Subject: Waitress robot for our restaurant rental fleet

Hello,

We rent equipment to restaurants and want to add a food delivery robot in the shape of a waitress. It carries dishes from kitchen to table, turns to the guests, greets them aloud and goes home when someone touches a lit button. We'd take 300 a year. Cost matters: this is a middle-priced product, neither a toy nor a showpiece.

The food travels in standard catering pans, 520 x 360 mm with a 10 mm rim, one 50 mm deep and one 20 mm deep. The payload is 10 kg, and all of it may lie in the upper pan. Seated guests help themselves, so that pan's rim must be no higher than 1.25 m. Guests also lean on things: 100 N on the front edge of a full pan must neither tip the robot over nor bend it.

Aisles are narrow. Please stay within 1.8 m high, 700 mm wide and 1 m long, and let it turn on the spot in a 1.3 m circle. Floors are level, hard and often wet from mopping. We lay a 30 mm magnetic guide strip with 125 kHz tags at the tables.

It should travel at 0.5 m/s or more and, when staff hit an emergency stop, stand still within 0.3 m. It must also notice people and furniture in its way. It has to run 8 hours on a charge, on 24 V and an average of 48 W.

Our units are loaded into vans every week and aren't treated gently. Two people must be able to lift one, so 50 kg is the limit. Our fitters work on site: wheels, motors and batteries must come out without taking the body off.

Regards,
Fleet purchasing

# The design

Positions are in mm from the floor under the middle of the base, x forward.

**1. What has to be held up**

The 10 kg load weighs 98 N, and rack and pans add about 51 N. These 149 N act at the pans' middle, x = 405. The leaning guest adds 100 N at the front rim, x = 585. About the mast at x = 30 that makes 149 x 0.375 + 100 x 0.555 = 111 N m. If the guest leans at the pan's end, the whole 100 N goes into one arm.

**2. Turning in the aisle**

Two driven wheels with castors turn on the spot about the axle's middle, so the axle's place sets the circle. An axle at the tail, x = -160, would swing the pan's front corners through 1.56 m. At x = 75 they sweep 1.12 m. This also puts the axle close under the loaded centre of mass, which I estimate at x = 83.

**3. Keeping the tail down**

The middle of the pans lies ahead of every wheel.
- The two 6.4 kg batteries lie low across the tail, and the rack is aluminium.
- The front castors stand as far forward as the bumper allows. Trailing, they touch the floor at x = 198 and the rear ones at -175.
- By my mass tally the rear castors carry 122 N. That holds the tail with 122 x 0.373 = 45.5 N m, so 45.5 / 0.387 = 118 N on the middle of the front rim lifts it.
- Three skids under the nose and front corners hang 10 mm off the floor and catch a forward tilt at just under 10 degrees.

**4. Grip on a tiled floor**

Six wheels on a rigid frame would leave the driven pair hanging over any dip. Each drive unit therefore slides on two hardened 12 mm posts, 7 mm down and 3 mm up. Four springs of 41 N and the units' own weight put about 222 N on the tyres. Stiffer springs would take load from the rear castors.

- Need: 64.7 kg x 0.3 m/s2 = 19 N, plus about 13 N of rolling drag at 2 %.
- Motors: 2 x 1.47 N m / 0.0625 m = 47 N rated, 112 N at the 3.5 N m peak. Dry tile holds 0.6 x 222 = 133 N.
- Speed: 150 rpm on 125 mm wheels gives 0.98 m/s; the controller holds 0.6.
- Bearings: the wheel overhangs two 6804 bearings, and the outer one sees 111 x 33.5 / 7 = 530 N. A sideways skid can add 67 x 62.5 / 7 = 600 N. The static rating is about 2.3 kN. With the springing on its upper stop and all 635 N on the two wheels, the bearing sees 317 x 33.5 / 7 = 1.5 kN; a hard sideways skid there would make it 3.2 kN and exceed the rating. The outer bearing must therefore move out until the two middles lie more than 7 x 3.2 / 2.3 = 10 mm apart, with housing and axle redrawn. The gearhead's shaft mainly drives.
- Double ball bushes take the tipping moment of the overhung wheel and motor.

**5. Arms that carry**

A column under the pans would need a base reaching out to them, among the guests' feet. Jointed arms would add motors and play for no task in the brief. The arms are therefore rigid welded frames inside their shells.

- Mast, 40 x 40 x 2 steel: under 50 MPa across the section at the loom clips' holes, so under 3 x 50 = 150 at their edges, even with the lean at one end.
- Arm tubes, 25 x 25 x 2: a lean at one end of the pan gives 88 N m at the elbow, about 75 MPa.
- Hand plates, 4 mm steel: about 160 MPa at the fold. This is the most stressed place I have worked out; S235 yields at 235.
- Shoulder bar, 40 x 40 x 4: a 3 mm wall would see about 195 MPa. At 4 mm it sees 195 x (3/4)^2 = 110 MPa.
- The top deck is 10 mm aluminium, because the mast's foot is screwed into it.
- Crossed slots at the hands take up 2 mm each way of welding error.

**6. A figure in two halves**

The dress is 1,290 mm tall. Injection tools of that size don't pay at 300 a year, and hand-laid fibreglass costs hours on every unit. I choose thermoformed ABS: 3 mm for dress and head, 2 mm for the arms. Each shell splits where both halves draw, with 2 degrees of draft. Strips bonded behind the seams line the halves up. The visor is tinted acrylic over red-lit eyes.

**7. Reading the strip past a steel chassis**

The strip sensors and tag reader sit 20 mm above the floor on ABS or aluminium plates. The floor deck is cut back 25 mm from them. Four ultrasonic sensors, two ahead and two behind, and an infrared sensor in the nose watch the way.

**8. Stopping, and lasting the shift**

The stop button drops a relay, which takes the motors off the batteries and onto a brake resistor; the logic stays on. Normal braking is held to 1.0 m/s2, since the loaded centre of mass lies about 0.530 m up and the tail lifts at 45.5 / (64.7 x 0.530) = 1.3. Two 12 V, 22 Ah batteries store 528 Wh; 8 h at 48 W takes 384 Wh, or 73 %.

**9. Leads**

Motor leads stay in the base, with slack for the springing. One loom climbs the mast through three clips and parts at three keyed plugs behind the screen's opening, for the back panel, the head and the right arm.

**Bought parts**

Gearmotors, wheels, castors, ball bushes, bearings, batteries, sensors, screen, switches, rail devices, pans and scarf.

**Making**

- Shells: formed and trimmed, so openings can be cut freely but every wall needs draft.
- Decks, plates and rack: laser-cut and folded at an inner radius of one thickness. The rack is polished 5052 with milled 6061 uprights and stainless screws.
- Mast and arms: sawn tube and bar, welded and coated.
- Pillars, axles, housings and skids: turned.
- Temples: printed in PA12.

**Assembly**

1. Fit posts, pillars, skids and floor sensors to the floor deck.
2. Lower the drive units on their posts; add springs, caps and base cover.
3. Set on the middle deck with its welded castor legs.
4. Fit batteries, driver boards, top deck and electronics.
5. Bolt on the mast with its loom, then the bumper.
6. Lower the bonded dress onto two pins; drive four screws up from below.
7. Push the arm stubs into the shoulder bar and screw them through the screen's opening.
8. Clamp on the head, join the plugs, fit the screen.
9. Add rack, pans, hatch and scarf.

**Service**

With the robot on a stand, a wheel drops through its slot in the floor deck, and then the motor through its own. The 181 mm wide batteries lift out through the 200 mm wide hatch opening.

**Check against the brief**

- 300 a year: the processes suit 6 a week; hours per unit and the makers' capacity are still to be worked out.
- Pans and 10 kg: the pans fit, 520 mm in a clear 531; the load is to be proved on the first unit.
- Upper rim, 1.25 m: met, 1,113 mm.
- Height, width, length, 1,800, 700 and 1,000 mm: met, 1,630, 616 and 905 mm.
- Turning circle, 1.3 m: met, 1.12 m.
- 50 kg: missed; my tally comes to 54.7 kg. This stays open: 4.7 kg must come off, or the buyer must agree to lifting without batteries, which is still to be asked. Both batteries must come out for lifting, 54.7 - 12.8 = 41.9 kg, so the strap has two knurled screws for bare fingers and each battery's leads a keyed plug. The hatch's four screws need a key, which keeps children out. They have socket heads, as a button head's shallow 2 mm socket would soon wear out.
- 0.5 m/s: met, 0.6.
- Stop within 0.3 m: estimated at 0.22 to 0.26 m, to be tested. The relay's braking isn't held to 1.0 m/s2, so its peak must first be worked out against the tail's 1.3.
- 8 h, 24 V, 48 W: the voltage is met, and so is the energy with new batteries, 528 Wh for 384. Worn to 80 % they hold 422, less what the faster discharge and the turn for home at 23 V leave unused, so their run time must be worked out; the average draw is to be tested.
- Strip, tags, greeting, home button: provided, to be tested.
- 100 N on the front edge: missed. The middle holds to 118 N before the tail lifts. At a corner the margin is smaller and the skids must catch it. The pan frame, the hand plates' welds and the shoulder bar's wall are unproven too and must be calculated. The front castors, skids and bumper must move 40 mm forward, and the hem with them: (635 x 0.155 - 262 x 0.163) / 0.347 = 161 N, with the tyres' load raised for wet floors; the corner must be worked out anew, and both decks, the base cover and the dress redrawn to suit. The model that follows has none of the changes asked for here, and all of them hold up its release.
- People and furniture: missed in part. The sensors look out near the floor, nothing watches at rack height, and the bumper has no contact switch. The rack needs distance sensors that cover its front and its corners' sweep. A shin or chair leg meets the dress, at x = 312, before the bumper, at 292, so both need a contact strip that opens the stop button's circuit. The sensors' places and the strips' depth are still to be worked out: a strip gives way by a centimetre or two, but the robot runs on by up to 0.26 m, so the sensors must have slowed it before it touches anyone.
- Wet floors: missed. Starting the front castors over a 1 mm tile edge takes 288 x 7.7 / 29 = 76 N, but wet tile holds only 0.3 x 222 = 67 N. The four springs must go to 51 N each: the tyres' 262 N then hold 79 N, and the front castors, moved forward, carry 237 N and need 237 x 7.7 / 29 = 63 N. That takes a grip of at least 63 / 262 = 0.24, to be tested on mopped tile. With the castors where they are, the stronger springs would let the tail lift at (635 x 0.115 - 262 x 0.123) / 0.387 = 105 N, so they must wait for the castors' move. Mop water also reaches the bare steel posts, which need a rustproof grade; the sealing of the base's motors, sensors and plugs must be settled.
- Level floors: required, as there is no holding brake and the robot creeps on a slope.
- Fitters' access: met for wheels, 125 mm in a 130 mm slot, and batteries. A motor must be drawn 36 mm inward to free its shaft and then clears the other motor by only 2 mm: to be tested.
- Weekly van loading: to be tested.
- Middle price: not costed; parts and hours must be priced before release.

design.py (build123d, millimetres) builds the pieces and their assembly, and ends with product, the parts list, where each made piece names the folder of its shop programs. Its other words: bodies: what moves as one, the first standing still; joins: how the copies of a body hold; joints: a tree, each at 0 in the pose drawn; stops: copies that meet at the end of a range; rolls: how it runs on the floor; springs: their two ends; cables: drawn only; order: each copy with the way it comes from, and how far; show: about six seconds of the product at work; along: threaded on before the wire is fixed; carries: the load of its use; yearly: how many are made in a year; spec: the ratings, loads, sizes and flows of such a product; drives: what moves each axis; tools: tool points with their payload. Part 1 of 4:

FILE: design.py
import math
from bisect import bisect
from functools import cache
from itertools import accumulate

from build123d import *

# Waitress robot on a magnetic strip. x forward, y to its left, origin on the floor under the middle of the base.

DRAFT = 2
GLUE, COAT = 0.16, 0.1  # bond line; paint and the formed sheet's allowance under a screw's head
DRESS_WALL, HEAD_WALL, ARM_WALL, COVER_WALL, VISOR_WALL = 3, 3, 2, 2.5, 2
HEM_Z, NECK_Z, HEIGHT = 88, 1378, 1630
NECK = (56, 81, 37, 2, 2)
# height, half width, depth in front, depth behind, fullness in front, fullness behind
DRESS = [(56, 255, 263, 265, 2, 2), (76, 277, 285, 287, 2, 2), (HEM_Z, 287, 295, 297, 2, 2), (115, 299, 308, 313, 2, 2), (157, 303, 312, 320, 2, 2), (240, 299, 307, 315, 2, 2), (340, 288, 293, 296, 2, 2),
         (480, 269, 273, 256, 2, 2), (620, 242, 245, 207, 2, 2), (760, 194, 202, 158, 2.1, 2.05), (860, 158, 160, 118, 2.2, 2.15),
         (912, 144, 141, 101, 2.3, 2.2), (930, 151, 148, 107, 2.35, 2.2), (960, 151, 148, 106, 2.4, 2.25), (978, 145, 144, 100, 2.45, 2.25),  # the belt
         (1030, 157, 167, 107, 2.6, 2.35), (1095, 168, 200, 117, 2.8, 2.5), (1150, 172, 220, 122, 2.9, 2.6), (1215, 171, 198, 120, 3, 2.7),
         (1280, 168, 143, 106, 3.1, 2.8), (1322, 165, 106, 85, 3.1, 2.8), (1343, 148, 91, 63, 2.8, 2.6), (1353, 108, 86, 50, 2.4, 2.2), (1359, 68, 83, 42, 2.1, 2),
         *((z, *NECK) for z in (1369, 1373, NECK_Z, 1390))]
HEAD = [*((z, *NECK) for z in (1366, NECK_Z, 1384, 1388)), (1400, 64, 106, 45, 2.05, 2), (1420, 78, 132, 62, 2.15, 2), (1450, 94, 152, 84, 2.3, 2), (1485, 104, 162, 97, 2.5, 2),
        (1525, 107, 154, 99, 2.6, 2), (1565, 102, 138, 85, 2.6, 2), (1595, 86, 116, 61, 2.45, 2), (1615, 61, 88, 39, 2.2, 2), (1626, 35, 56, 21, 2, 2), (HEIGHT, 14, 28, 9, 2, 2)]
HEAD_GAP = 0.5
ELBOW_X, ELBOW_Y, ELBOW_Z = 32, 243, 914
ARM_LEAN, ARM_BACK, FOREARM_RISE, WRIST = 3.5, 2.5, 16, 335  # the upper arm leans in and back
# run from the elbow, half width, depth outside, depth inside, fullness outside, fullness inside
UPPER_ARM = [(-45, 8, 8, 8, 2, 2), (-39, 24, 23, 23, 2, 2), (-24, 41, 39, 39, 2, 2), (0, 48, 46, 46, 2, 2), (20, 44, 42, 42, 2, 2), (40, 38, 36, 36, 2, 2), (120, 43, 38, 38, 2.1, 2.1),
             (220, 48, 42, 42, 2.2, 2.2), (290, 52, 47, 54, 2.3, 2.3), (345, 54, 50, 66, 2.3, 2.5), (380, 48, 44, 66, 2.2, 2.5), (402, 31, 28, 58, 2.1, 2.4), (411, 11, 10, 38, 2, 2.2)]
FOREARM = [(0, 36, 34, 34, 2, 2), (60, 36, 34, 34, 2, 2), (200, 34, 32, 32, 2, 2), (385, 31, 29, 29, 2, 2)]
ELBOW_BLEND = 8
ARM_PAD = 49  # from the arm's middle plane to its face on the torso
FORMER_T, UPPER_FORMER_AT, WRIST_FORMER_AT, FORMER_SPANS = 10, 200, 300, (80, 48)
BACKING_T, DRESS_LAP, SHELL_LAP = 2, 15, 12  # strips bonded behind the seams, and their lap on each half
DRESS_BACKED, HEAD_BACKED, UPPER_ARM_BACKED, FOREARM_BACKED = (165, 1222), (1420, 1595), (55, 350), (65, 335)
VISOR_Z, VISOR_TIP_Z, VISOR_TIP_R, VISOR_KNEE, VISOR_SEAM = (1474, 1588), 1512, 33, 86, 0.8  # the visor meets the temples at the knee
TEMPLE_OVAL, TEMPLE_OVAL_AT = (36, 20), (1524, 68)
VISOR_LEDGE, TEMPLE_Y = 7, 60  # the head is open behind the visor but for a ledge
EYE_WINDOW, EYE_WINDOW_Z, EYE_Y, EYE_Z = (VISOR_Z[1] - VISOR_Z[0] - 2 * VISOR_LEDGE, 160, 15), sum(VISOR_Z) / 2, 48, 1524  # high, wide, corner
EYE, EYE_PUPIL, EYE_T, EYE_SCREWS, EYE_TILT = (48, 70), (22, 38), 3, 54, 8
HEAD_CAP_X = 52
HEAD_OPENING, HEAD_OPENING_Z, CAP_SCREW_Y = (144, 84, 38), 1498, 60
SPEAKER_Z, GRILLE_D, GRILLE_RINGS = 1510, 4, ((0, 1), (7, 6), (14, 12), (21, 18))
MIC_Z, MIC_D, MIC_H = 1556, 9.7, 4.5
HATCH, HATCH_OPENING, HATCH_Z, HATCH_SCREWS = (350, 248), (320, 200, 25), 495, (250, 224)
PAD, PAD_Z, PAD_X, PAD_DRAFT, PAD_EDGE, PAD_BLEND = (210, 220, 22), 1187, 128, 24, 10, 8  # flat on the back for the controls
SCREEN, SCREEN_BODY, SCREEN_SCREWS, SCREEN_Z = (128, 194, 6), (98, 164, 25), (114, 180), 1217  # 7 inch
SWITCH_Y, SWITCH_Z, STOP_HOLE = 45, 1120, 22.3  # 22 mm stop button
STUB_HOLE = 38
RING_T, RING_BORE, RING_LUG, RING_SCREW_R, RING_SCREW_ANGLES = 8, 275, (40, 44), 256, (70, 132, 228, 290)  # screwed from below, through the floor deck's open wells
RING_PIN_D, RING_PIN_L, RING_PIN_HOLE, RING_PIN_LEAD, RING_PIN_ANGLES = 5, 16, 5.3, 1, (73, 231)  # two pins in the middle deck place the dress
BLOCK_D, BLOCK_GAPS = 15, (0.18, 0.05, 0.36)  # bonded behind hatch, screen and cap screws
NECK_HOLE_X, NECK_HOLE = -16, 18  # passes the head's plug

# ---- Base
COVER_R, COVER_T, COVER_Z, COVER_OPEN = 270, 3, (18, 100), 45
CREASE_LAND, CREASE_R, CREASE_ANGLE, COVER_FLAT = 4, 15, 9, 80  # the ring turns in to a flat on each side of the bumper
LUG, LUG_R, LUG_ANGLE, LUG_ON_FLAT = (22, 24), 252, 97, 43  # bonded inside the ring and behind its flats, and screwed to the floor deck
BUMPER_X, BUMPER_R, BUMPER_ARC, BUMPER_TOP = 98, 194, 42, 86
SLOT, SLOT_Z, EYELET, EYELET_Z = (190, 26, 9), 68, (28, 12, 2), 30
BUMPER_SCREW_ANGLE, COVER_SCREW_ANGLE, COVER_SCREW_Z, WINDOW_SCREW_Z = 34, 160, 39, 46
WINDOW_T, WINDOW_ARC, WINDOW_Z, SONAR_ANGLE, SONAR_D = 2, 31, (40, BUMPER_TOP), 14, 18.5
REAR_SONAR_ANGLE = 171  # two more watch the way back
SOCKET_Z, SOCKET_HOLE = 70, 26  # GX16 charging socket

# ---- Chassis
DECK_T, TOP_DECK_T, PILLAR_D, PILLAR_L, TAP_DEPTH = 3, 10, 12, 127, 15
FLOOR_Z = 20
FLOOR_TOP = FLOOR_Z + DECK_T
MIDDLE_Z = FLOOR_TOP + PILLAR_L
MIDDLE_TOP = MIDDLE_Z + DECK_T
UPPER_Z = MIDDLE_TOP + PILLAR_L
UPPER_TOP = UPPER_Z + TOP_DECK_T
FLOOR_R, MIDDLE_R, TOP_DECK = 260, 268, (-33, 150, 164)
TAB_W, TAB_H, SOCKET_TAB = 16, 28, (32, 68)
LOW_PILLARS, NOSE_PILLARS = [(-52, 160), (-52, -160)], [(250, 0), (196, 156), (196, -156)]
SKID_D, SKID_Z, SKID_LEAD, SKID_BORE, SKID_WEB = 24, 10, 4, 12, 4  # under the three nose pillars: they catch a tilt ahead or over a corner at about 9 degrees, before the weight has passed the wheels
HIGH_PILLARS = [(x, s * 105) for x in (-22, 135) for s in (1, -1)]
CASTOR_REACH, REAR_CASTOR = 139, (-160, 144)  # the front pair stands close behind the bumper's screws, so far from its centre
CASTOR_WELL, LEG, LEG_WINDOW, LEG_TAB, LEG_PLAY = 98, (66, 74), (38, 36), 24, 0.3  # the tyres swing 3 clear all round
WHEEL_SLOT, WHEEL_SLOT_Y = (130, 100), 177.5  # a wheel comes off its pilot and drops out here
MOTOR_SLOT = (86, 308)  # a gearmotor is drawn inward out of its axle and drops out here
BATTERY, BATTERY_X = (181, 77, 167), -159  # two blocks of 12 V 22 Ah lie across the tail, against the rack's load
SHEET_T, BOX_HALF, BOX_LIP, BOX_SCREWS = 1.5, 93.5, 116, (110, 212)
STRAP_W, STRAP_FOOT, STRAP_SCREWS, FOAM, FOAM_FITTED = 45, 102, 184, (30, 20), 4
STRIP_X, STRIP_SCREWS, STRIP_SENSOR, IRON_FREE = (160, -248), 116, (18, 102, 24), 25  # for a guide strip of 30 mm; steel keeps clear of the floor sensors
TAG_X, TAG_SCREWS, TAG_READER, RANGER_X, RANGER_SCREWS, RANGER = -20, 78, (80, 64, 14), 269, 40, (16, 30, 14)
READER_PLATE, READER_SCREWS, READER_T = (84, 188), (64, 172), 5
GUIDE_X, GUIDE_PLATE, GUIDE_SCREWS_X, GUIDE_SCREWS = 148, (56, 192), 141, (22, 176)
NOSE_X, NOSE_PLATE, NOSE_SCREWS_X, NOSE_SCREWS, TONGUE_W = 242, (76, 52), 214, 30, 46  # the guide plate's tongue runs between the castors to the nose plate
SENSOR_PLATE_X, SENSOR_PLATE_W, SENSOR_PLATE_SCREWS, SENSOR_PLATE_T = -194, 132, (20, 100), 2
MAIN_BOARD, MAIN_HOLES, MAIN_AT, BOARD_T = (130, 90), (120, 80), (50, -116), 1.6
DRIVER_BOARD, DRIVER_HOLES, DRIVER_AT = (70, 50), (60, 40), [(-125, 148), (-125, -148)]  # beside the batteries, under the hatch
BRIDGE_AT, HEAT_PAD = (8, 2), 15  # a pad under each bridge leads its heat into the middle deck
MODULE, MODULE_SCREWS, MODULE_AT = (34, 46), 38, [(103, 28), (103, -28)]
EYE_BOARD, EYE_BOARD_DROP = (48, 84), 8
MAIN_PLUGS = {"supply": (-49, 37), "stop": (-36.5, 37), "charger": (-25, 37), "eyes": (-13, 37), "button": (0, 37), "screen": (15, 37), "voice": (31, 37), "radio": (47, 37),
              "left drive": (-43.5, -37), "right drive": (-19.5, -37), "front strip": (-0.5, -37), "rear strip": (13.5, -37), "tag": (27.5, -37), "bumper": (45, -37), "volts": (56, -14), "tail": (58, 8)}
DRIVER_PLUGS = {"supply": (28, 0), "motor": (-27, -4), "signal": (6, 19), "encoder": (-18, 19)}
EYE_PLUGS = [(-10, -44), (10, -44)]
RAIL_Y, RAIL_X, RAIL_SCREWS = 128, (-30, 145), (-22, 138)  # EN 60715 top-hat rail 35 x 7.5
CHARGE_X, FUSE_X, BREAKER_X, RELAY_X, MINUS_X, CONVERTER_X, GUARD_X, DEVICE_L, DEVICE_WIRE = -20, -6, 13, 36, 60, 92, 123, 72, 28
RESISTOR, RESISTOR_TAGS, RESISTOR_SCREWS, RESISTOR_AT = (27.3, 14, 14.8), 51, (18.3, 19.8), (100, 72)  # 25 W size, aluminium housed
CABLE_SLOT_X, CABLE_SLOT = 132, (16, 110)

# ---- Drives
DRIVE_X = 75  # the axle lies under the loaded robot's centre of mass, so that its springs take little from what holds the tail down
WHEEL_D, WHEEL_W, WHEEL_Y, WHEEL_WEB = 125, 35, 200, 8
AXLE_Z = WHEEL_D / 2
PLATE_Y, PLATE_T, EAR_W, EAR_Z = 152, 4, 42, 56.5
GEARHEAD, GEARHEAD_L, GEAR_OFFSET, GEAR_SCREWS, BOSS_L = 80, 43, 15, 66.5, 7  # 80 mm frame: four M5 on a circle of 94
MOTOR_D, MOTOR_L, ENCODER_D, ENCODER_L, SHAFT_D, SHAFT_L, KEY_AT, KEY_SEAT, KEYWAY = 60, 78, 40, 12, 12, 36, 23, 3.5, 7.8  # DIN 6885 key 4 x 4
BEARING_BORE, BEARING_D, BEARING_W, BEARING_AT = 20, 32, 7, 11  # 6804; places along the axle count from the gearhead's face
BEARING_END, BEARING_PRESS, BEARING_SLIP, BEARING_PLAY = BEARING_AT + 2 * BEARING_W, 0.01, 0.02, 0.3  # the turning rings are tight on k5, the standing ones slide in H7
HOUSING_D, HOUSING_FLANGE, HOUSING_FLANGE_T, HOUSING_PCD, HOUSING_LIP, LIP_BORE = 41, 62, 4.5, 51, 2.5, 29
AXLE_START, AXLE_COLLAR, FLANGE_AT, FLANGE_D, FLANGE_T, PILOT_D, PILOT_L, WHEEL_PCD = 8, 23.5, 29, 56, 6, 25, 4, 42
POST_X, POST_Y, POST_D, POST_L, DROOP, BUMP = 87, 181, 12, 90, 7, 3
BUFFER_D, BUFFER_T, BUFFER_BORE = 28, 5, POST_D - 0.3
SPRING_D, SPRING_WIRE, SPRING_L, SPRING_FREE, SPRING_COILS = 26, 2.2, 50, 64, 6  # 41 N each as fitted: the tyres carry 222 N, and on dry tile grip beyond the motors' peak
CAP_D, CAP_T, CAP_SPIGOT = 30, 4, 21
BUSH_Z = EAR_Z + PLATE_T
SPRING_Z = BUSH_Z + 6

# ---- Mast and arm frames
MAST_X, MAST, MAST_WALL, FOOT, FOOT_T, FOOT_SCREWS = 30, 40, 2, 100, 6, 76
SHOULDER_Z, SHOULDER_L, SHOULDER_WALL = 1245, 190, 4
STUB, STUB_SCREWS, STUB_START = 20, (36, 55, 74), 26
STUB_X = MAST_X - MAST / 2 + SHOULDER_WALL + STUB / 2
MAST_Z = UPPER_TOP + FOOT_T
MAST_L = SHOULDER_Z - MAST / 2 - MAST_Z
LOOM_CLIPS, LOOM_SCREW_Y = (450, 750, 1040), 8
PLUG_Z, PLUG_Y, LOOM_PLUGS = 1185, 8, {"Panel plug": (6, 4.2), "Head plug": (6, 3), "Arm plug": (4, 3)}  # ways and pitch; on the mast, behind the screen's opening
ARM_X, ARM_TUBE, ARM_TUBE_WALL, ARM_TUBE_TOP = 24.5, 25, 2, 352
FRAME_X = ARM_X - ELBOW_X
FRAME_KNEE = FRAME_X * math.tan(math.radians(FOREARM_RISE))
ELBOW_MITRE = (90 + FOREARM_RISE) / 2
FOREARM_TUBE_L = (WRIST - FRAME_X) / math.cos(math.radians(FOREARM_RISE))
STUB_END = ELBOW_Y - (SHOULDER_Z - ELBOW_Z) * math.tan(math.radians(ARM_LEAN)) - ARM_TUBE / 2 / math.cos(math.radians(ARM_LEAN))
WRIST_RISE = WRIST * math.tan(math.radians(FOREARM_RISE))
WRIST_X, WRIST_Y, WRIST_Z = ELBOW_X + WRIST, ELBOW_Y - WRIST_RISE * math.sin(math.radians(ARM_LEAN)), ELBOW_Z + WRIST_RISE * math.cos(math.radians(ARM_LEAN))
HAND_T, HAND_W, HAND_REACH, HAND_SCREWS, HAND_HOLE, HAND_HOLE_Z = 4, 58, 68, (22, 54), 8, -21
SETTING = 2  # each way in the slots at the hands, for what the welded arms are out
NECK_STOCK, NECK_TUBE_WALL, NECK_TUBE, NECK_SEAT = 32, 3, 30, 88  # the seat for dress and head is turned and left free of paint
NECK_TOP, HEAD_SETTING = 1452, 5  # the head is set down to the dress, then clamped
COLLAR_Z = NECK_Z + 1 + RING_T
COLLAR_D, COLLAR_FLANGE, COLLAR_FLANGE_T, COLLAR_PCD, COLLAR_L, COLLAR_BORE, COLLAR_TOP_SCREWS, SET_SCREWS = 42, 64, 5, 53, 78, 30.2, 18, (1431, 1444)
BRACKET_Z = COLLAR_Z + COLLAR_L
BRACKET_X, BRACKET_W = (-75, 85), 60

# ---- Rack: aluminium, as it hangs ahead of the castors
RACK_X, SIDE_Y, RACK_T = 405, 273.5, 2  # its middle; the side frames' inner faces
PAN, PAN_RIM, PAN_DRAFT, PAN_T, UPPER_PAN_H, LOWER_PAN_H = (360, 520, 34), 10, 10, 0.6, 50, 20
UPPER_FRAME_Z, UPPER_FRAME_T, LOWER_FRAME_Z, PAD_H = 1056, 2.5, 777, 4
RUBBERS, LIP_Y, RAIL_FOLD = (270, 430), 180, 13  # along the edges of the pan's floor
SIDE_Z, SIDE_KNEE, SIDE_TOP, SIDE_FOOT, SIDE_HEAD, SIDE_FLANGE = 781, 1016, 1110, 157, 80, 10
LEG_W, STILE, SIDE_WINDOWS = 37, 21, ((806, 906), (926, 1000))
LEG_HOLES, LEG_HOLE_Z, LEG_HOLE_PITCH, LEG_HOLE_IN, LEG_HOLE_D = 6, 801, 38.5, 16, 6.6
UPRIGHT_Z, UPRIGHT_W, UPRIGHT_T, UPRIGHT_SCREWS = (792, 1023), (40, 18), 24, (835, 885, 935, 985)
BOX, BOX_Z, BOX_SCREW_GRID, BOX_POST, BOX_POST_D = (160, 86), 1067, (140, 31), 25, 7.1
PIN_D, PIN_L, PIN_AT = 4, 8, (40, 1085)  # a side frame hangs on two pins while it is screwed on
BUTTON, BUTTON_Z, BUTTON_SCREWS, BUTTON_BODY = (92, 12), 1062, 60, (46, 20)  # screws as on an 86 wall box
LEAD_HOLE, LEAD_HOLE_AT = 12, (40, 1036)

# ---- Standard parts
# Swivel castor 60 x 20, short trail
CASTOR_D = 60  # wheel diameter
CASTOR_W = 20  # tread width
CASTOR_H = 80  # total height, floor to plate top
CASTOR_PL = 60  # plate length
CASTOR_PW = 60  # plate width
CASTOR_PT = 2  # plate thickness
CASTOR_HX = 48  # bolt holes apart, along the plate's length
CASTOR_HY = 48  # bolt holes apart, along its width
CASTOR_HOLE = 6.2  # bolt hole
CASTOR_OFF = 15  # axle behind the swivel axis
CASTOR_HUB = 25  # hub length, between the fork's legs
CASTOR_AXLE = 6  # axle bolt
CASTOR_T = 2  # fork sheet thickness
CASTOR_RACE = 40  # diameter of the swivel bearing
CASTOR_RH = 8  # height of the swivel bearing
# Double ball bush 12 with a centre flange: its two ball cages take the moment of the overhung wheel and motor
BUSH_SHAFT = 12  # shaft diameter (h6, hardened)
BUSH_D = 21  # outer diameter
BUSH_L = 57  # length
BUSH_FLANGE = 42  # flange diameter; 0 where there is none
BUSH_FT = 6  # flange thickness
BUSH_END = (BUSH_L - BUSH_FT) / 2  # sleeve on each side of the flange
BUSH_PCD = 32  # flange holes' circle
BUSH_HOLE = 4.5  # flange hole
BUSH_HEAD = 7.5  # counterbore diameter
BUSH_SINK = 4.1  # counterbore depth
# Circlip DIN 471 20
CLIP_T = 1.2  # ring thickness
CLIP_LUG = 4  # height of the lugs, across the ring
CLIP_B = 2.6  # ring's width opposite the gap
CLIP_HOLE = 2  # plier holes
CLIP_WIDE = 4  # width of a lug, along the ring
CLIP_GROOVE = 19  # groove diameter
CLIP_GAP = 3.6  # gap between the lugs, fitted
# Key DIN 6885
KEY_B = 4  # width
KEY_H = 4  # height
KEY_L = 20  # length over the round ends
KEY_CHAMFER = 0.2  # chamfer of the long edges
# Standoff M3
STANDOFF_M = 3  # both threads, major diameter
STANDOFF_PITCH = 0.5  # thread pitch
STANDOFF_L = 6  # length of the hexagon, the height that it gives
STANDOFF_STUD = 6  # stud length
STANDOFF_AF = 5.5  # width across flats
STANDOFF_DEPTH = 4.5  # female thread depth
# P-clip 15
PCLIP_D = 15  # diameter of the cable or bundle that it holds
PCLIP_W = 12  # width of the band
PCLIP_T = 1.4  # thickness of the band
PCLIP_BEND = 1  # inner radius of the upper leg's bend
PCLIP_HOLE = 5.3  # screw hole
PCLIP_HX = 15.5  # from the cable's axis to the screw
PCLIP_END = 21.5  # from the cable's axis to the legs' end
# Blind rivet nut M5
RIVNUT_BODY = 7  # body as set, and its hole
RIVNUT_HEAD = 10  # head diameter
RIVNUT_HT = 1  # head thickness
RIVNUT_L = 12  # length under the head
RIVNUT_TL = 5.5  # threaded length, at the far end
RIVNUT_NECK = 5.6  # bore of the thin-walled neck
# Stop button 22
STOP_D = 22  # threaded body in the hole
STOP_COLLAR = 29.5  # collar diameter
STOP_COLLAR_H = 11  # collar height
STOP_HEAD = 40  # mushroom head diameter
STOP_HEAD_H = 19  # head height
STOP_RISE = 39  # head's top above the panel, without a key
STOP_TRAVEL = 5  # travel to the latch
STOP_PANEL = 2  # panel thickness that it is drawn for
STOP_MAX_PANEL = 5  # thickest panel
STOP_NUT = 29  # fixing ring diameter
STOP_NUT_H = 6  # fixing ring height
STOP_DEEP = 47  # depth behind the panel's front, without solder tabs
STOP_BLOCK_W = 10  # width of one contact block
STOP_BLOCK_L = 38  # length of the contact blocks
STOP_BLOCKS = 2  # contact blocks side by side
STOP_SCREW = 5.5  # head of a terminal screw, turned from behind (0: solder tabs)
# Main switch 23
ROCKER_HOLE = 23  # hole in the panel
ROCKER_BEZEL = 26  # bezel's diameter
ROCKER_LIP = 2.2  # bezel's height above the panel
ROCKER_GRIP = DRESS_WALL + 0.2  # where its wings have sprung out behind the shell
ROCKER_PANEL_MAX = 4  # thickest panel
ROCKER_DEPTH = 17  # body behind the panel's front, without terminals
ROCKER_BALL = 19.2  # rocker's diameter
ROCKER_TIP = 10  # rocker's tilt to either side
ROCKER_TABS = [(0, -3.5), (0, 3.5)]  # terminals' places
ROCKER_TAB = 6.3  # terminals' width
ROCKER_TAB_T = 0.8  # terminals' thickness
ROCKER_TAB_L = 8  # terminals' length
# Socket GX16
SOCKET_RING = 3  # pins on the circle
SOCKET_PC = 7.6  # pins' circle
SOCKET_PIND = 2  # pin diameter
SOCKET_THREAD = 16  # thread, pitch 1 mm
SOCKET_FRONT = 11.5  # from the panel's back to the front end
SOCKET_FLANGE = 19  # flange diameter
SOCKET_FT = 2.5  # flange thickness
SOCKET_REAR = 16  # diameter behind the flange
SOCKET_BACK = 7.5  # from the panel's back to the insert's end
SOCKET_CUP = 4.5  # length of the solder cups
SOCKET_L = 23.5  # length overall
SOCKET_INSIDE = 13.2  # bore for the plug
SOCKET_NUT = 18  # nut across flats
SOCKET_NUTT = 2  # nut thickness
SOCKET_PANEL = 2  # panel thickness that it is drawn for
# Loudspeaker 52
SPEAKER_W = 52  # frame's width, both ways
SPEAKER_DEEP = 32  # depth behind the flange
SPEAKER_CUT = 48  # cut-out
SPEAKER_PITCH = 42  # between the screw holes, both ways
SPEAKER_HOLE = 3.4  # screw hole
SPEAKER_TRAY = 18  # basket depth
SPEAKER_MAG = 40  # magnet diameter
SPEAKER_MAG_T = 8  # magnet thickness
SPEAKER_MAG_ID = 20  # magnet's hole
SPEAKER_PLATE = 3  # thickness of each steel plate at the magnet


LOW, HIGH = (Align.CENTER, Align.CENTER, Align.MIN), (Align.CENTER, Align.CENTER, Align.MAX)
M3, M4, M5, M6, M8 = 3.4, 4.5, 5.5, 6.6, 9  # clearance holes
CLINCH = {3: (4.2, 6.3, 1.5), 5: (6.4, 8.7, 2), 6: (8.7, 11, 4)}  # self-clinching nuts: hole, body, height


# ---- Smooth halves
def blend(rows):
    """A function of the run along the rows that passes through them and never overshoots, and the run at each row."""
    steps = [math.hypot(b[0] - a[0], max(abs(b[1] - a[1]), abs(b[2] - a[2]))) for a, b in zip(rows, rows[1:])]
    rates = [[(v - u) / h for u, v in zip(a, b)] for a, b, h in zip(rows, rows[1:], steps)]
    slopes = [rates[0], *([2 * p * q / (p + q) if p * q > 0 else 0 for p, q in zip(a, b)] for a, b in zip(rates, rates[1:])), rates[-1]]
    runs = [0, *accumulate(steps)]

    def row(s):
        k = min(max(bisect(runs, s) - 1, 0), len(steps) - 1)
        t, h = (s - runs[k]) / steps[k], steps[k]
        return [(1 + 2 * t) * (1 - t) ** 2 * a + t * (1 - t) ** 2 * h * p + t * t * (3 - 2 * t) * b + t * t * (t - 1) * h * q for a, b, p, q in zip(rows[k], rows[k + 1], slopes[k], slopes[k + 1])]
    return row, runs


def half(table, side):
    """Rows (station, half width, depth, fullness) of a table's first (0) or second (1) half."""
    return tuple((r[0], r[1], r[2 + side], r[4 + side]) for r in table)


def rim_point(row, turn):
    """A point of a section across X, from +Y (turn 0) over +Z to -Y (turn 180)."""
    x, wide, deep, n = row
    c, s = math.cos(math.radians(turn)), math.sin(math.radians(turn))
    r = (abs(c) ** n + abs(s) ** n) ** (-1 / n)
    return Vector(x, wide * r * c, deep * r * s)


def skin_point(row, run, turn, out=0):
    """The point so far outside the skin, with draft toward Z, and the skin's normal there."""
    along = rim_point(row(run + 1), turn) - rim_point(row(run - 1), turn)
    across = rim_point(row(run), turn + 0.5) - rim_point(row(run), turn - 0.5)
    point, normal = rim_point(row(run), turn), across.cross(along).normalized()
    return point + normal * out - Vector(normal.X, normal.Y) * (point.Z * math.tan(math.radians(DRAFT))), normal


@cache
def skin(rows, out=0.0):
    """One half as a solid along X, half a bond line above Z = 0, grown by out."""
    row, runs = blend(rows)
    stations = [a + (b - a) * k / n for a, b in zip(runs, runs[1:]) for n in [max(2, min(round((b - a) / 14), 3))] for k in range(n)] + [runs[-1]]
    sections = []
    for run in stations:
        points = [skin_point(row, run, turn, out)[0] for turn in (*range(0, 181, 9), 0.18, 179.82)]
        if run in (stations[0], stations[-1]):  # flat ends; the small ones, which close a shell, have draft
            closes = (-1 if run == stations[0] else 1) * (row(run)[1] < 20)
            points = [Vector(row(run)[0] + closes * (out - math.tan(math.radians(DRAFT)) * p.Z), p.Y, p.Z) for p in points]
        slopes = [(points[21] - points[0]) * 1000, (points[20] - points[22]) * 1000]
        points = [p + Vector(0, 0, GLUE / 2) for p in points[:21]]
        sections.append(Wire([Edge.make_spline(points, slopes, parameters=[k / 20 for k in range(21)], scale=False)]))
    surface = Shell.make_loft(sections[::-1] if rows[0][1:] == rows[1][1:] else sections).face()  # from the curved end
    rims, arches = surface.edges().sort_by(Axis.Z)[:2], surface.edges().sort_by(Axis.Z)[2:]
    chords = [Edge.make_line(arch @ 0, arch @ 1) for arch in arches]
    return Solid(Shell([surface, Face(Wire([*rims, *chords])), *(Face(Wire(pair)) for pair in zip(arches, chords))])).fix()


def slab(x=(-2000, 2000), y=(-2000, 2000), z=(-2000, 2000)):
    return Solid.make_box(x[1] - x[0], y[1] - y[0], z[1] - z[0], Plane((x[0], y[0], z[0])))


def shell(outer, room, **limits):
    """What lies between two halves, within the limits."""
    return (outer & slab(**limits)) - room


def run_at(rows, station):
    """The run at which the rows reach a station."""
    row, runs = blend(rows)
    low, high = 0, runs[-1]
    for _ in range(40):
        low, high = ((low + high) / 2, high) if row((low + high) / 2)[0] < station else (low, (low + high) / 2)
    return low


def seat(rows, station, y, out=0):
    """A plane that touches the skin at this station and y, lifted by out."""
    row, run, low, high = blend(rows)[0], run_at(rows, station), 0, 180
    for _ in range(40):
        low, high = ((low + high) / 2, high) if rim_point(row(run), (low + high) / 2).Y > y else (low, (low + high) / 2)
    near = lambda along, across: skin_point(row, run + along, low + across, out)[0]
    return Location(Plane(near(0, 0), z_dir=(near(0, 1) - near(0, -1)).cross(near(2, 0) - near(-2, 0))))


def inner_outline(table, station, wall):
    """The face inside both halves at a station, a bond line from their walls: the first half toward +X."""
    sides = [[skin_point(blend(rows)[0], run_at(rows, station), 9 * k, -wall - GLUE)[0] for k in range(21)] for rows in (half(table, 0), half(table, 1))]
    wide = min(points[0].Y for points in sides)
    return Face(Wire([Edge.make_spline([(0, wide), *((way * p.Z, p.Y) for p in points[1:-1]), (0, -wide)]) for way, points in zip((1, -1), sides)]))


# ---- Sheet metal, bent at an inner radius of one thickness
def flange(a, b, t, height):
    """Folded up from the edge a to b of a plate that lies on Z = 0, left of that edge. Its outer face is 2 t beyond the edge."""
    way = Vector(*b) - Vector(*a)
    at, mid = Plane(Vector(*a), x_dir=way.cross(Vector(0, 0, 1)), z_dir=-way), math.sqrt(0.5)
    outline = Wire([Edge.make_three_point_arc((0, 0), (2 * t * mid, 2 * t * (1 - mid)), (2 * t, 2 * t)), Edge.make_line((2 * t, 2 * t), (2 * t, height)), Edge.make_line((2 * t, height), (t, height)),
                    Edge.make_line((t, height), (t, 2 * t)), Edge.make_three_point_arc((t, 2 * t), (t * mid, t * (2 - mid)), (0, t)), Edge.make_line((0, t), (0, 0))])
    return Solid.extrude(at * Face(outline), way)


def bent_strip(points, t):
    """The section of a strip whose middle line has square corners at these points."""
    points = [Vector(*p) for p in points]
    lefts = [Vector(0, 0, 1).cross(b - a).normalized() * (t / 2) for a, b in zip(points, points[1:])]
    shifts = [lefts[0], *(a + b for a, b in zip(lefts, lefts[1:])), lefts[-1]]
    face = Face(Wire.make_polygon([p - s for p, s in zip(points, shifts)] + [p + s for p, s in zip(points, shifts)][::-1]))
    for p, s, a, b in zip(points[1:], shifts[1:], lefts, lefts[1:]):
        inward = s if a.cross(b).Z > 0 else -s
        for corner, r in ((p + inward, t), (p - inward, 2 * t)):
            face = face.fillet_2d(r, [min(face.vertices(), key=lambda v: (Vector(v) - corner).length)])
    return face


def radial(r, angle, z=0, x=0):
    """A place on a circle about (x, 0): Z points outward and Y up."""
    return Pos(x, 0, z) * Rot(0, 0, angle) * Location(Plane((r, 0, 0), (0, 1, 0), (1, 0, 0)))


def grid(a, b):
    return [(i * a / 2, j * b / 2) for i in (1, -1) for j in (1, -1)]


def ring_of(diameter, count, start=0):
    return [(diameter / 2 * math.cos(math.radians(start + 360 * k / count)), diameter / 2 * math.sin(math.radians(start + 360 * k / count))) for k in range(count)]


# ---- Dress, head and arms: X is the height (on the arms: forward), Z leaves the parting
DRESS_FRONT, DRESS_BACK, HEAD_FRONT, HEAD_BACK = half(DRESS, 0), half(DRESS, 1), half(HEAD, 0), half(HEAD, 1)


def hatch_seats(out=0):
    return [seat(DRESS_BACK, HATCH_Z + x, y) * Pos(0, 0, out) for x, y in grid(*HATCH_SCREWS)]


def cap_seats(out=0):
    return [seat(HEAD_BACK, SPEAKER_Z, y) * Pos(0, 0, out) for y in (CAP_SCREW_Y, -CAP_SCREW_Y)]


@cache
def back_body(out):
    """The back of the dress with its flat for the controls."""
    inset = out * (1 - math.sin(math.radians(PAD_DRAFT))) / math.cos(math.radians(PAD_DRAFT))
    with BuildPart() as pad:
        with BuildSketch(Plane.XY.offset(PAD_X + out)):
            with Locations((PAD_Z, 0)):
                RectangleRounded(PAD[0] + 2 * inset, PAD[1] + 2 * inset, PAD[2] + inset)
        extrude(amount=-0.5 * PAD_X, taper=-PAD_DRAFT)
        fillet(pad.edges().group_by(Axis.Z)[-1], PAD_EDGE + out)
    body = (skin(DRESS_BACK, out) + pad.part).solid()
    return body.fillet(PAD_BLEND - out, body.faces().sort_by(SortBy.AREA)[-1].inner_wires()[0].edges())


def make_dress_front():
    blank = shell(skin(DRESS_FRONT), skin(DRESS_FRONT, -DRESS_WALL), x=(HEM_Z, NECK_Z))
    with BuildPart() as dress:
        add(blank)
        with BuildSketch(Plane.XZ):  # the arms' stubs pass here
            with Locations((SHOULDER_Z, ARM_X)):
                Circle(STUB_HOLE / 2)
        extrude(amount=ELBOW_Y, both=True, mode=Mode.SUBTRACT)
    return dress.part


def screen_seats(out=0):
    return [Pos(SCREEN_Z + x, y, PAD_X + out) for x, y in grid(*SCREEN_SCREWS)]


def back_openings():
    with BuildSketch() as openings:
        with Locations((HATCH_Z, 0)):
            RectangleRounded(*HATCH_OPENING)
        with Locations((SCREEN_Z, 0)):
            RectangleRounded(SCREEN_BODY[0] + 2, SCREEN_BODY[1] + 2, 4)
        with Locations((SWITCH_Z, SWITCH_Y)):
            Circle(STOP_HOLE / 2)
        with Locations((SWITCH_Z, -SWITCH_Y)):
            Circle(ROCKER_HOLE / 2)
    return openings.sketch


def make_dress_back():
    blank, openings = shell(back_body(0), back_body(-DRESS_WALL), x=(HEM_Z, NECK_Z)), back_openings()
    with BuildPart() as dress:
        add(blank)
        extrude(openings, amount=400, mode=Mode.SUBTRACT)
        with Locations(*screen_seats(), *hatch_seats()):
            Cylinder(M3 / 2, 12, mode=Mode.SUBTRACT)
    return dress.part


def make_hatch():
    blank = shell(skin(DRESS_BACK, GLUE + COVER_WALL), skin(DRESS_BACK, GLUE), x=(HATCH_Z - HATCH[0] / 2, HATCH_Z + HATCH[0] / 2), y=(-HATCH[1] / 2, HATCH[1] / 2))
    with BuildPart() as hatch:
        add(blank)
        with Locations(*hatch_seats()):
            Cylinder(M3 / 2, 12, mode=Mode.SUBTRACT)
    return hatch.part


def make_screw_block():  # takes an M3 insert
    with BuildPart() as block:
        Cylinder(BLOCK_D / 2, RING_T, align=LOW)
        Hole(2)
    return block.part


def make_hem_ring():
    outline = inner_outline(DRESS, MIDDLE_TOP + RING_T / 2, DRESS_WALL)
    with BuildPart() as ring:
        with BuildSketch():
            add(outline)
            Circle(RING_BORE, mode=Mode.SUBTRACT)
            with Locations(*[Rot(0, 0, a) * Pos(RING_SCREW_R + 8, 0) for a in RING_SCREW_ANGLES]):  # lugs that lie on the middle deck
                RectangleRounded(*RING_LUG, 6)
            holes(6, RING_SCREWS)  # for M5 inserts
        extrude(amount=RING_T)
        with Locations(*at(RING_PINS, 0, FLIP)):  # led in from below
            CounterSinkHole(RING_PIN_HOLE / 2, RING_PIN_HOLE / 2 + RING_PIN_LEAD, counter_sink_angle=90)
    return ring.part


def make_neck_plate():  # one closes the dress and one the head
    outline = inner_outline(DRESS, NECK_Z, DRESS_WALL)
    with BuildPart() as plate:
        with BuildSketch():
            add(outline)
            with Locations((MAST_X, 0)):
                Circle(NECK_TUBE / 2 + 0.25, mode=Mode.SUBTRACT)
                with Locations(*ring_of(COLLAR_PCD, 3)):  # for M4 inserts
                    Circle(2.5, mode=Mode.SUBTRACT)
            with Locations((NECK_HOLE_X, 0)):
                Circle(NECK_HOLE / 2, mode=Mode.SUBTRACT)
        extrude(amount=RING_T)
    return plate.part


def opening(z, size):
    with BuildSketch() as outline:
        with Locations((z, 0)):
            RectangleRounded(*size)
    return outline.sketch


def temple_window():
    outline = visor_outline()
    return offset(fillet([v for v in outline.vertices() if abs(v.Y - VISOR_KNEE) < 0.01], 40), -VISOR_LEDGE)


def make_head_front():
    blank, window = shell(skin(HEAD_FRONT), skin(HEAD_FRONT, -HEAD_WALL), x=(NECK_Z + HEAD_GAP, 2000)), opening(EYE_WINDOW_Z, EYE_WINDOW)
    temples = {s: Plane.XZ.offset(-s * TEMPLE_Y) * temple_window() for s in (1, -1)}
    with BuildPart() as head:
        add(blank)
        extrude(window, amount=200, mode=Mode.SUBTRACT)
        for s, temple in temples.items():
            extrude(temple, amount=100, dir=(0, s, 0), mode=Mode.SUBTRACT)
    return head.part


def make_head_back():
    blank, window = shell(skin(HEAD_BACK), skin(HEAD_BACK, -HEAD_WALL), x=(NECK_Z + HEAD_GAP, 2000)), opening(HEAD_OPENING_Z, HEAD_OPENING)
    with BuildPart() as head:
        add(blank)
        extrude(window, amount=200, mode=Mode.SUBTRACT)
        with Locations(*cap_seats()):
            Cylinder(M3 / 2, 12, mode=Mode.SUBTRACT)
    return head.part


def grille():
    return [(SPEAKER_Z + x, y) for r, count in GRILLE_RINGS for x, y in ring_of(2 * r, count)]


def microphone_seat():
    return seat(HEAD_BACK, MIC_Z, 0, GLUE + COVER_WALL)


def make_head_cap():
    blank = shell(skin(HEAD_BACK, GLUE + COVER_WALL), skin(HEAD_BACK, GLUE), z=(HEAD_CAP_X, 200))
    with BuildPart() as cap:
        add(blank)
        with Locations(*cap_seats()):
            Cylinder(M3 / 2, 12, mode=Mode.SUBTRACT)
        with Locations(*grille()):  # sound holes
            Cylinder(GRILLE_D / 2, 200, align=LOW, mode=Mode.SUBTRACT)
        with Locations(microphone_seat()):
            Cylinder((MIC_D + 0.1) / 2, 12, mode=Mode.SUBTRACT)
    return cap.part


def visor_outline():
    """Seen from the side: X is the height, Y forward."""
    tip = Vector(VISOR_TIP_Z, VISOR_TIP_R + 1)
    knees = [Vector(z, VISOR_KNEE) for z in VISOR_Z]
    touch = [tip + (k - tip).normalized().rotate(Axis.Z, s * math.degrees(math.acos(VISOR_TIP_R / (k - tip).length))) * VISOR_TIP_R for k, s in zip(knees, (1, -1))]
    with BuildSketch() as outline:
        with BuildLine():
            Polyline(touch[1], knees[1], (VISOR_Z[1], 200), (VISOR_Z[0], 200), knees[0], touch[0])
            ThreePointArc(touch[0], tip - Vector(0, VISOR_TIP_R), touch[1])
        make_face()
    return outline.sketch


def make_visor():
    blank = shell(skin(HEAD_FRONT, GLUE + VISOR_WALL), skin(HEAD_FRONT, GLUE), x=VISOR_Z, z=(VISOR_KNEE + VISOR_SEAM, 200))
    with BuildPart() as visor:
        add(blank)
    return visor.part


def temple_outline():
    return visor_outline() & Rectangle(4 * HEIGHT, 2 * VISOR_KNEE)


def temple_oval():
    with BuildSketch() as oval:
        with Locations(TEMPLE_OVAL_AT):
            Ellipse(TEMPLE_OVAL[0] / 2, TEMPLE_OVAL[1] / 2)
    return oval.sketch


def temple(left):
    """The matt cheek behind each end of the visor: X is the height, Z leaves the head's side."""
    outline, oval, (outer, inner) = temple_outline(), temple_oval(), (skin(HEAD_FRONT, out).rotate(Axis.X, -90) for out in (GLUE + VISOR_WALL, GLUE))
    with BuildPart() as cheek:
        extrude(outline, amount=150, dir=(0, 0, 1))
        add(outer, mode=Mode.INTERSECT)
        add(inner, mode=Mode.SUBTRACT)
        if left:
            extrude(oval, amount=150, dir=(0, 0, 1), mode=Mode.SUBTRACT)
        else:
            mirror(about=Plane.XZ, mode=Mode.REPLACE)
    return cheek.part


def make_left_temple():
    return temple(True)


def make_right_temple():
    return temple(False)


def make_eye():
    with BuildPart() as eye:
        with BuildSketch():
            Ellipse(EYE[0] / 2, EYE[1] / 2)
            Ellipse(EYE_PUPIL[0] / 2, EYE_PUPIL[1] / 2, mode=Mode.SUBTRACT)
            with GridLocations(0, EYE_SCREWS, 1, 2):
                Circle(M3 / 2, mode=Mode.SUBTRACT)
        extrude(amount=EYE_T)
    return eye.part


@cache
def arm_body(side, out):
    """Upper arm, elbow and forearm of the outer (0) or inner (1) half, about the elbow."""
    body = (Rot(0, 0, 90 + ARM_BACK) * skin(half(UPPER_ARM, side), out) + Rot(0, 0, FOREARM_RISE) * skin(half(FOREARM, side), out)).solid()
    forearm, upper = body.faces().filter_by(GeomType.BSPLINE)
    return body.fillet(ELBOW_BLEND - out, [edge for edge in forearm.edges() if any(edge.is_same(other) for other in upper.edges())])


def arm_shell(side, mirrored):
    blank = shell(arm_body(side, 0), arm_body(side, -ARM_WALL), x=(-100, WRIST - GLUE), z=(-1, ARM_PAD if side else 100))
    with BuildPart() as arm:
        add(blank)
        if mirrored:
            mirror(about=Plane.XY, mode=Mode.REPLACE)
    return arm.part


def make_right_arm_outer():
    return arm_shell(0, False)


def make_right_arm_inner():
    return arm_shell(1, True)


def make_left_arm_outer():
    return arm_shell(0, True)


def make_left_arm_inner():
    return arm_shell(1, False)


def backing(rows, wall, lap, stations):
    """Lies behind a seam, bonded to one half as a lip that lines up the other: X runs along the seam, Z outward."""
    blank = shell(skin(rows, -wall - GLUE), skin(rows, -wall - GLUE - BACKING_T), x=stations, y=(0, 400), z=(-1, lap)).rotate(Axis.X, 90)
    with BuildPart() as strip:
        add(blank)
        mirror(about=Plane.XZ.offset(GLUE / 2))
    return strip.part


def make_dress_strip():
    return backing(DRESS_BACK, DRESS_WALL, DRESS_LAP, DRESS_BACKED)


def make_head_strip():
    return backing(HEAD_BACK, HEAD_WALL, SHELL_LAP, HEAD_BACKED)


def make_upper_arm_strip():
    return backing(half(UPPER_ARM, 0), ARM_WALL, SHELL_LAP, UPPER_ARM_BACKED)


def make_forearm_strip():
    return backing(half(FOREARM, 0), ARM_WALL, SHELL_LAP, FOREARM_BACKED)


def former(table, station, slot_end, between_strips):
    """Fills the arm's section and straddles its tube; the open slot is the way for the button's lead."""
    outline = inner_outline(table, station, ARM_WALL)
    with BuildPart() as plate:
        with BuildSketch():
            add(outline)
            Rectangle(100, between_strips, mode=Mode.INTERSECT)
            with Locations((0, slot_end)):
                Rectangle(ARM_TUBE + GLUE, 100, align=(Align.CENTER, Align.MAX), mode=Mode.SUBTRACT)
        extrude(amount=FORMER_T)
    return plate.part


def make_upper_former():
    return former(UPPER_ARM, UPPER_FORMER_AT, ARM_TUBE / 2 + 2, FORMER_SPANS[0])


def make_wrist_former():
    return former(FOREARM, WRIST_FORMER_AT + FORMER_T / 2, ARM_TUBE / 2 + GLUE / 2, FORMER_SPANS[1])


# angle round the neck, then radius and height of the upper hem and of the lower hem
SCARF = [(3, 66, 1396, 74, 1359), (30, 67, 1396, 77, 1360), (60, 67, 1394, 86, 1359), (90, 66, 1393, 90, 1358), (120, 67, 1388, 95, 1354), (145, 67, 1384, 108, 1325), (165, 66, 1382, 120, 1294), (180, 66, 1381, 124, 1285)]
SCARF_X, SCARF_T, SCARF_ROLL = 22, 1.5, (1369, 1388)


def make_scarf():  # a rolled band with its point on the chest, knotted behind
    folds = []
    for turn, r0, z0, r1, z1 in [*SCARF, *((360 - s[0], *s[1:]) for s in SCARF[-2::-1])]:
        top, hem, plane = Vector(r0, z0), Vector(r1, z1), Pos(SCARF_X, 0, 0) * Rot(0, 0, 180 + turn) * Location(Plane.XZ)
        out = (top - hem).cross(Vector(0, 0, 1)).normalized()
        line = [top + (hem - top) * (k / 6) + out * swell for k, swell in enumerate((0, 8, 6, 11, 7, 8, 0))]
        lining = [p - out * SCARF_T for p in line[::-1]]
        folds.append(plane * Wire([Edge.make_spline(line), Edge.make_line(line[-1], lining[0]), Edge.make_spline(lining), Edge.make_line(lining[-1], line[0])]))
    cloth, roll = Solid.make_loft(folds), inner_outline(DRESS, NECK_Z, -11) - inner_outline(DRESS, NECK_Z, -2 * GLUE)
    with BuildPart() as scarf:
        extrude(Pos(0, 0, SCARF_ROLL[0]) * roll, amount=SCARF_ROLL[1] - SCARF_ROLL[0], dir=(0, 0, 1))  # the roll lies tight round the neck, under the jaw
        fillet(scarf.faces().sort_by(Axis.Z)[-1].outer_wire().edges(), 7)
        add(cloth)
        with Locations((SCARF_X - 80, 0, 1381)):  # knot
            Sphere(13)
    return scarf.part


# ---- Base cover and bumper: rolled about Z, heights from the floor
def band(r, t, first, arc, z):
    with BuildPart() as strip:
        with BuildSketch(Plane.XZ.rotated((0, 0, first))):
            with Locations((r - t, z[0])):
                Rectangle(t, z[1] - z[0], align=Align.MIN)
        revolve(axis=Axis.Z, revolution_arc=arc)
    return strip.part

def make_base_cover():
    ring = band(COVER_R, COVER_T, COVER_OPEN, 360 - 2 * COVER_OPEN, COVER_Z)
    with BuildPart() as cover:
        with BuildSketch(Rot(0, 0, -COVER_OPEN) * Pos(COVER_R, 0, COVER_Z[0]) * Rot(0, 0, 90)):
            with BuildLine():
                land = Line((0, 0), (CREASE_LAND, 0))
                crease = JernArc(land @ 1, (1, 0), CREASE_R, CREASE_ANGLE)
                PolarLine(crease @ 1, COVER_FLAT, CREASE_ANGLE)
                offset(amount=COVER_T, side=Side.LEFT)
            make_face()
        extrude(amount=COVER_Z[1] - COVER_Z[0], dir=(0, 0, 1))
        mirror(about=Plane.XZ)
        add(ring)
        with Locations(*[radial(COVER_R, s * COVER_SCREW_ANGLE, COVER_SCREW_Z) for s in (1, -1)]):
            Cylinder(M3 / 2, 12, mode=Mode.SUBTRACT)
        with Locations(radial(COVER_R, 180, SOCKET_Z)):  # for the charging socket
            Cylinder(SOCKET_HOLE / 2, 12, mode=Mode.SUBTRACT)
        with Locations(*[radial(COVER_R, s * REAR_SONAR_ANGLE, SLOT_Z) for s in (1, -1)]):
            Cylinder(SONAR_D / 2 + GLUE, 12, mode=Mode.SUBTRACT)
    return cover.part


def make_cover_lug():
    with BuildPart() as lug:
        with BuildSketch():
            with Locations((COVER_R - COVER_T - LUG[0], 0)):
                RectangleRounded(2 * LUG[0], LUG[1], 4, align=(Align.MIN, Align.CENTER))
            Circle(COVER_R - COVER_T - GLUE / 2, mode=Mode.INTERSECT)
            holes(5, [(LUG_R, 0)])  # for an M4 insert
        extrude(amount=RING_T)
    return lug.part


SLOT_ARC = math.degrees((SLOT[0] / 2 - SLOT[2]) / (BUMPER_R - COVER_T / 2))


def make_bumper():
    ring = band(BUMPER_R, COVER_T, -BUMPER_ARC, 2 * BUMPER_ARC, (COVER_Z[0], BUMPER_TOP))
    slot = band(BUMPER_R + 1, COVER_T + 2, -SLOT_ARC, 2 * SLOT_ARC, (SLOT_Z - SLOT[1] / 2, SLOT_Z + SLOT[1] / 2))
    with BuildPart() as bumper:
        add(ring)
        add(slot, mode=Mode.SUBTRACT)
        for s in (1, -1):  # the slot's rounded ends
            with BuildSketch(Plane(radial(BUMPER_R, s * SLOT_ARC, SLOT_Z))):
                RectangleRounded(2 * SLOT[2] + 0.02, SLOT[1], SLOT[2])
            extrude(amount=6, both=True, mode=Mode.SUBTRACT)
        with BuildSketch(Plane(radial(BUMPER_R, 0, EYELET_Z))):
            RectangleRounded(*EYELET)
        extrude(amount=6, both=True, mode=Mode.SUBTRACT)
        with Locations(*[radial(BUMPER_R, s * BUMPER_SCREW_ANGLE, COVER_SCREW_Z) for s in (1, -1)], radial(BUMPER_R, 0, WINDOW_SCREW_Z)):
            Cylinder(M3 / 2, 12, mode=Mode.SUBTRACT)
    return bumper.part


WINDOW_R = BUMPER_R - COVER_T - GLUE / 2


def make_sensor_window():
    ring = band(WINDOW_R, WINDOW_T, -WINDOW_ARC, 2 * WINDOW_ARC, WINDOW_Z)
    with BuildPart() as window:
        add(ring)
        with Locations(*[radial(WINDOW_R, s * SONAR_ANGLE, SLOT_Z) for s in (1, -1)]):
            Cylinder(SONAR_D / 2 + GLUE, 12, mode=Mode.SUBTRACT)
        with Locations(radial(WINDOW_R, 0, WINDOW_SCREW_Z)):
            Cylinder(M3 / 2, 12, mode=Mode.SUBTRACT)
    return window.part


# ---- Chassis. Plates lie on Z = 0; tapped holes are drawn at their thread's diameter
def holes(diameter, places):
    with Locations(*places):
        Circle(diameter / 2, mode=Mode.SUBTRACT)


def lug_on_flat(side):
    """Where a lug lies behind a flat of the base cover."""
    crease = Rot(0, 0, side * COVER_OPEN) * Pos(COVER_R - CREASE_R, -side * CREASE_LAND) * Rot(0, 0, -side * CREASE_ANGLE)
    return crease * Pos(CREASE_R - COVER_R, -side * LUG_ON_FLAT)


POSTS = [(DRIVE_X + s * x, s * POST_Y) for s in (1, -1) for x in (POST_X, -POST_X)]
CASTOR_SEATS = [*(Pos(BUMPER_X, 0) * Rot(0, 0, s * BUMPER_SCREW_ANGLE) * Pos(CASTOR_REACH, 0) for s in (1, -1)), *(Pos(REAR_CASTOR[0], s * REAR_CASTOR[1]) for s in (1, -1))]
CASTORS = [tuple(place.position)[:2] for place in CASTOR_SEATS]
RING_SCREWS, RING_PINS = ([ring_of(2 * RING_SCREW_R, 1, a)[0] for a in angles] for angles in (RING_SCREW_ANGLES, RING_PIN_ANGLES))
STRIP_HOLES = [(x, s * STRIP_SCREWS / 2) for x in STRIP_X for s in (1, -1)]
TAG_HOLES = [(TAG_X, s * TAG_SCREWS / 2) for s in (1, -1)]
RANGER_HOLES = [(RANGER_X, s * RANGER_SCREWS / 2) for s in (1, -1)]
BOX_HOLES = [(BATTERY_X + x, y) for x, y in grid(*BOX_SCREWS)]
STRAP_HOLES = [(BATTERY_X + s * STRAP_SCREWS / 2, 0) for s in (1, -1)]
LUGS = [place for s in (1, -1) for place in (lug_on_flat(s), Rot(0, 0, s * LUG_ANGLE))]
LUG_HOLES = [tuple((place * Pos(LUG_R, 0)).position)[:2] for place in LUGS]
READER_HOLES = [(TAG_X + x, y) for x, y in grid(*READER_SCREWS)]
GUIDE_HOLES, NOSE_HOLES = [(GUIDE_SCREWS_X + x, y) for x, y in grid(*GUIDE_SCREWS)], [(NOSE_SCREWS_X, s * NOSE_SCREWS / 2) for s in (1, -1)]
SENSOR_PLATE_HOLES = [(SENSOR_PLATE_X + x, y) for x, y in grid(*SENSOR_PLATE_SCREWS)]
CLEAR_FRONT, CLEAR_REAR, CLEAR_W = TAG_X - TAG_READER[0] / 2 - IRON_FREE, STRIP_X[1] + STRIP_SENSOR[0] / 2 + IRON_FREE, STRIP_SENSOR[1] + 2 * IRON_FREE
DRIVER_POSTS = [(x + u, y + v) for x, y in DRIVER_AT for u, v in grid(*DRIVER_HOLES)]
TOP_POSTS = [(MAIN_AT[0] + u, MAIN_AT[1] + v) for u, v in grid(*MAIN_HOLES)] + [(x, y + s * MODULE_SCREWS / 2) for x, y in MODULE_AT for s in (1, -1)]
FOOT_HOLES = [(MAST_X + x, y) for x, y in grid(FOOT_SCREWS, FOOT_SCREWS)]
RAIL_HOLES = [(x, RAIL_Y) for x in RAIL_SCREWS]
RESISTOR_HOLES = [(RESISTOR_AT[0] + x, RESISTOR_AT[1] + y) for x, y in grid(*RESISTOR_SCREWS)[1:3]]


def tab_face(r, wide):
    """How far out a flat tab stands whose edges touch a cover of outer radius r."""
    return math.sqrt((r - COVER_T) ** 2 - (wide / 2) ** 2)


COVER_FACE, BUMPER_FACE = tab_face(COVER_R, TAB_W), tab_face(BUMPER_R, TAB_W) - CASTOR_REACH
SOCKET_FACE = tab_face(COVER_R, SOCKET_TAB[0]) - 0.3


def make_floor_deck():
    root, tabs = COVER_FACE - 2 * DECK_T, (COVER_SCREW_ANGLE, -COVER_SCREW_ANGLE)
    with BuildPart() as deck:
        with BuildSketch():
            Circle(FLOOR_R)
            with Locations(*[Rot(0, 0, angle) * Pos(root, 0) for angle in tabs]):  # roots of the cover's tabs
                Rectangle(8, TAB_W, align=(Align.MAX, Align.CENTER))
            with Locations(*[Pos(x, y) * Rot(0, 0, math.degrees(math.atan2(y, x))) * Pos(CASTOR_WELL / 2, 0) for x, y in CASTORS]):  # the wells are open to the rim
                SlotCenterToCenter(CASTOR_WELL, CASTOR_WELL, mode=Mode.SUBTRACT)
            with Locations(*[(DRIVE_X, s * (WHEEL_SLOT_Y + WHEEL_SLOT[1] / 2)) for s in (1, -1)]):
                RectangleRounded(*WHEEL_SLOT, 6, mode=Mode.SUBTRACT)
            with Locations((DRIVE_X, 0)):
                RectangleRounded(*MOTOR_SLOT, 6, mode=Mode.SUBTRACT)
            with Locations(Pos(CLEAR_FRONT, 0), Pos(CLEAR_REAR, 0) * Rot(0, 0, 180)):  # no steel near the floor sensors
                RectangleRounded(2 * FLOOR_R, CLEAR_W, 6, align=(Align.MIN, Align.CENTER), mode=Mode.SUBTRACT)
            holes(M6, LOW_PILLARS + NOSE_PILLARS[1:] + POSTS)
            holes(M4, LUG_HOLES)
            holes(3, READER_HOLES + GUIDE_HOLES + SENSOR_PLATE_HOLES)
        extrude(amount=DECK_T)
        for angle in tabs:
            add(Rot(0, 0, angle) * flange((root, -TAB_W / 2), (root, TAB_W / 2), DECK_T, TAB_H))
            with Locations(radial(COVER_FACE, angle, COVER_SCREW_Z - FLOOR_Z)):
                Cylinder(1.5, 3 * DECK_T, mode=Mode.SUBTRACT)
    return deck.part


def make_nose_plate():  # in the floor deck's plane, ahead of the strip sensor: it carries the middle skid and the infrared sensor
    with BuildPart() as plate:
        with BuildSketch():
            with Locations((NOSE_X, 0)):
                RectangleRounded(*NOSE_PLATE, 4)
            holes(M6, NOSE_PILLARS[:1])
            holes(3, NOSE_HOLES + RANGER_HOLES)
        extrude(amount=DECK_T)
    return plate.part


def make_middle_deck():
    with BuildPart() as deck:
        with BuildSketch():
            Circle(MIDDLE_R)
            with Locations((BATTERY_X, 0)):
                RectangleRounded(2 * BATTERY[1] + 3, 2 * BOX_HALF + 4, 1.5, mode=Mode.SUBTRACT)
            with Locations((65, 0)):  # the leads from below come up here
                RectangleRounded(160, 130, 20, mode=Mode.SUBTRACT)
            with Locations((DRIVE_X - 5, POST_Y), (DRIVE_X - 5, -POST_Y)):  # windows that save weight
                RectangleRounded(120, 76, 30, mode=Mode.SUBTRACT)
            holes(16, POSTS)  # the driver's way to the springs
            with Locations(*CASTOR_SEATS):  # slots for the castor legs' tabs
                with GridLocations(0, LEG[1] - DECK_T, 1, 2):
                    Rectangle(LEG_TAB + LEG_PLAY, DECK_T + LEG_PLAY, mode=Mode.SUBTRACT)
            holes(M6, LOW_PILLARS + NOSE_PILLARS + HIGH_PILLARS)
            holes(CLINCH[5][0], BOX_HOLES + STRAP_HOLES)
            holes(6, RING_SCREWS)
            holes(RING_PIN_D, RING_PINS)
            holes(3, DRIVER_POSTS)
        extrude(amount=DECK_T)
    return deck.part


def make_top_deck():  # thick aluminium: it takes the mast's moment
    rear, front, wide = TOP_DECK
    with BuildPart() as deck:
        with BuildSketch():
            with Locations(((rear + front) / 2, 0)):
                RectangleRounded(front - rear, 2 * wide, 20)
            with Locations((CABLE_SLOT_X, 0)):
                SlotOverall(CABLE_SLOT[1], CABLE_SLOT[0], rotation=90, mode=Mode.SUBTRACT)
            with Locations((MAIN_AT[0], MAIN_AT[1] + 4)):  # window under the main board
                RectangleRounded(90, 40, 15, mode=Mode.SUBTRACT)
            holes(M6, HIGH_PILLARS)
            holes(8, FOOT_HOLES)
            holes(4, RAIL_HOLES)
            holes(3, TOP_POSTS + RESISTOR_HOLES)
        extrude(amount=TOP_DECK_T)
    return deck.part


def tapped_rod(diameter, length):
    with BuildPart() as rod:
        Cylinder(diameter / 2, length, align=LOW)
        chamfer(rod.edges().filter_by(GeomType.CIRCLE), 0.5)
        with Locations(Plane.XY.offset(length), Plane.XY.rotated((180, 0, 0))):  # M6 at both ends
            Cylinder(3, TAP_DEPTH, align=HIGH, mode=Mode.SUBTRACT)
            Cylinder(2.5, TAP_DEPTH + 4, align=HIGH, mode=Mode.SUBTRACT)
    return rod.part


def make_pillar():
    return tapped_rod(PILLAR_D, PILLAR_L)


def make_nose_skid():  # Z = 0 bears on the floor deck or the nose plate
    r, low = SKID_D / 2, SKID_Z - FLOOR_Z
    body = turned((M6 / 2, 0), (r, 0), (r, low + SKID_LEAD), (r - SKID_LEAD, low), (SKID_BORE / 2, low), (SKID_BORE / 2, -SKID_WEB), (M6 / 2, -SKID_WEB))
    with BuildPart() as skid:
        add(body)
    return skid.part
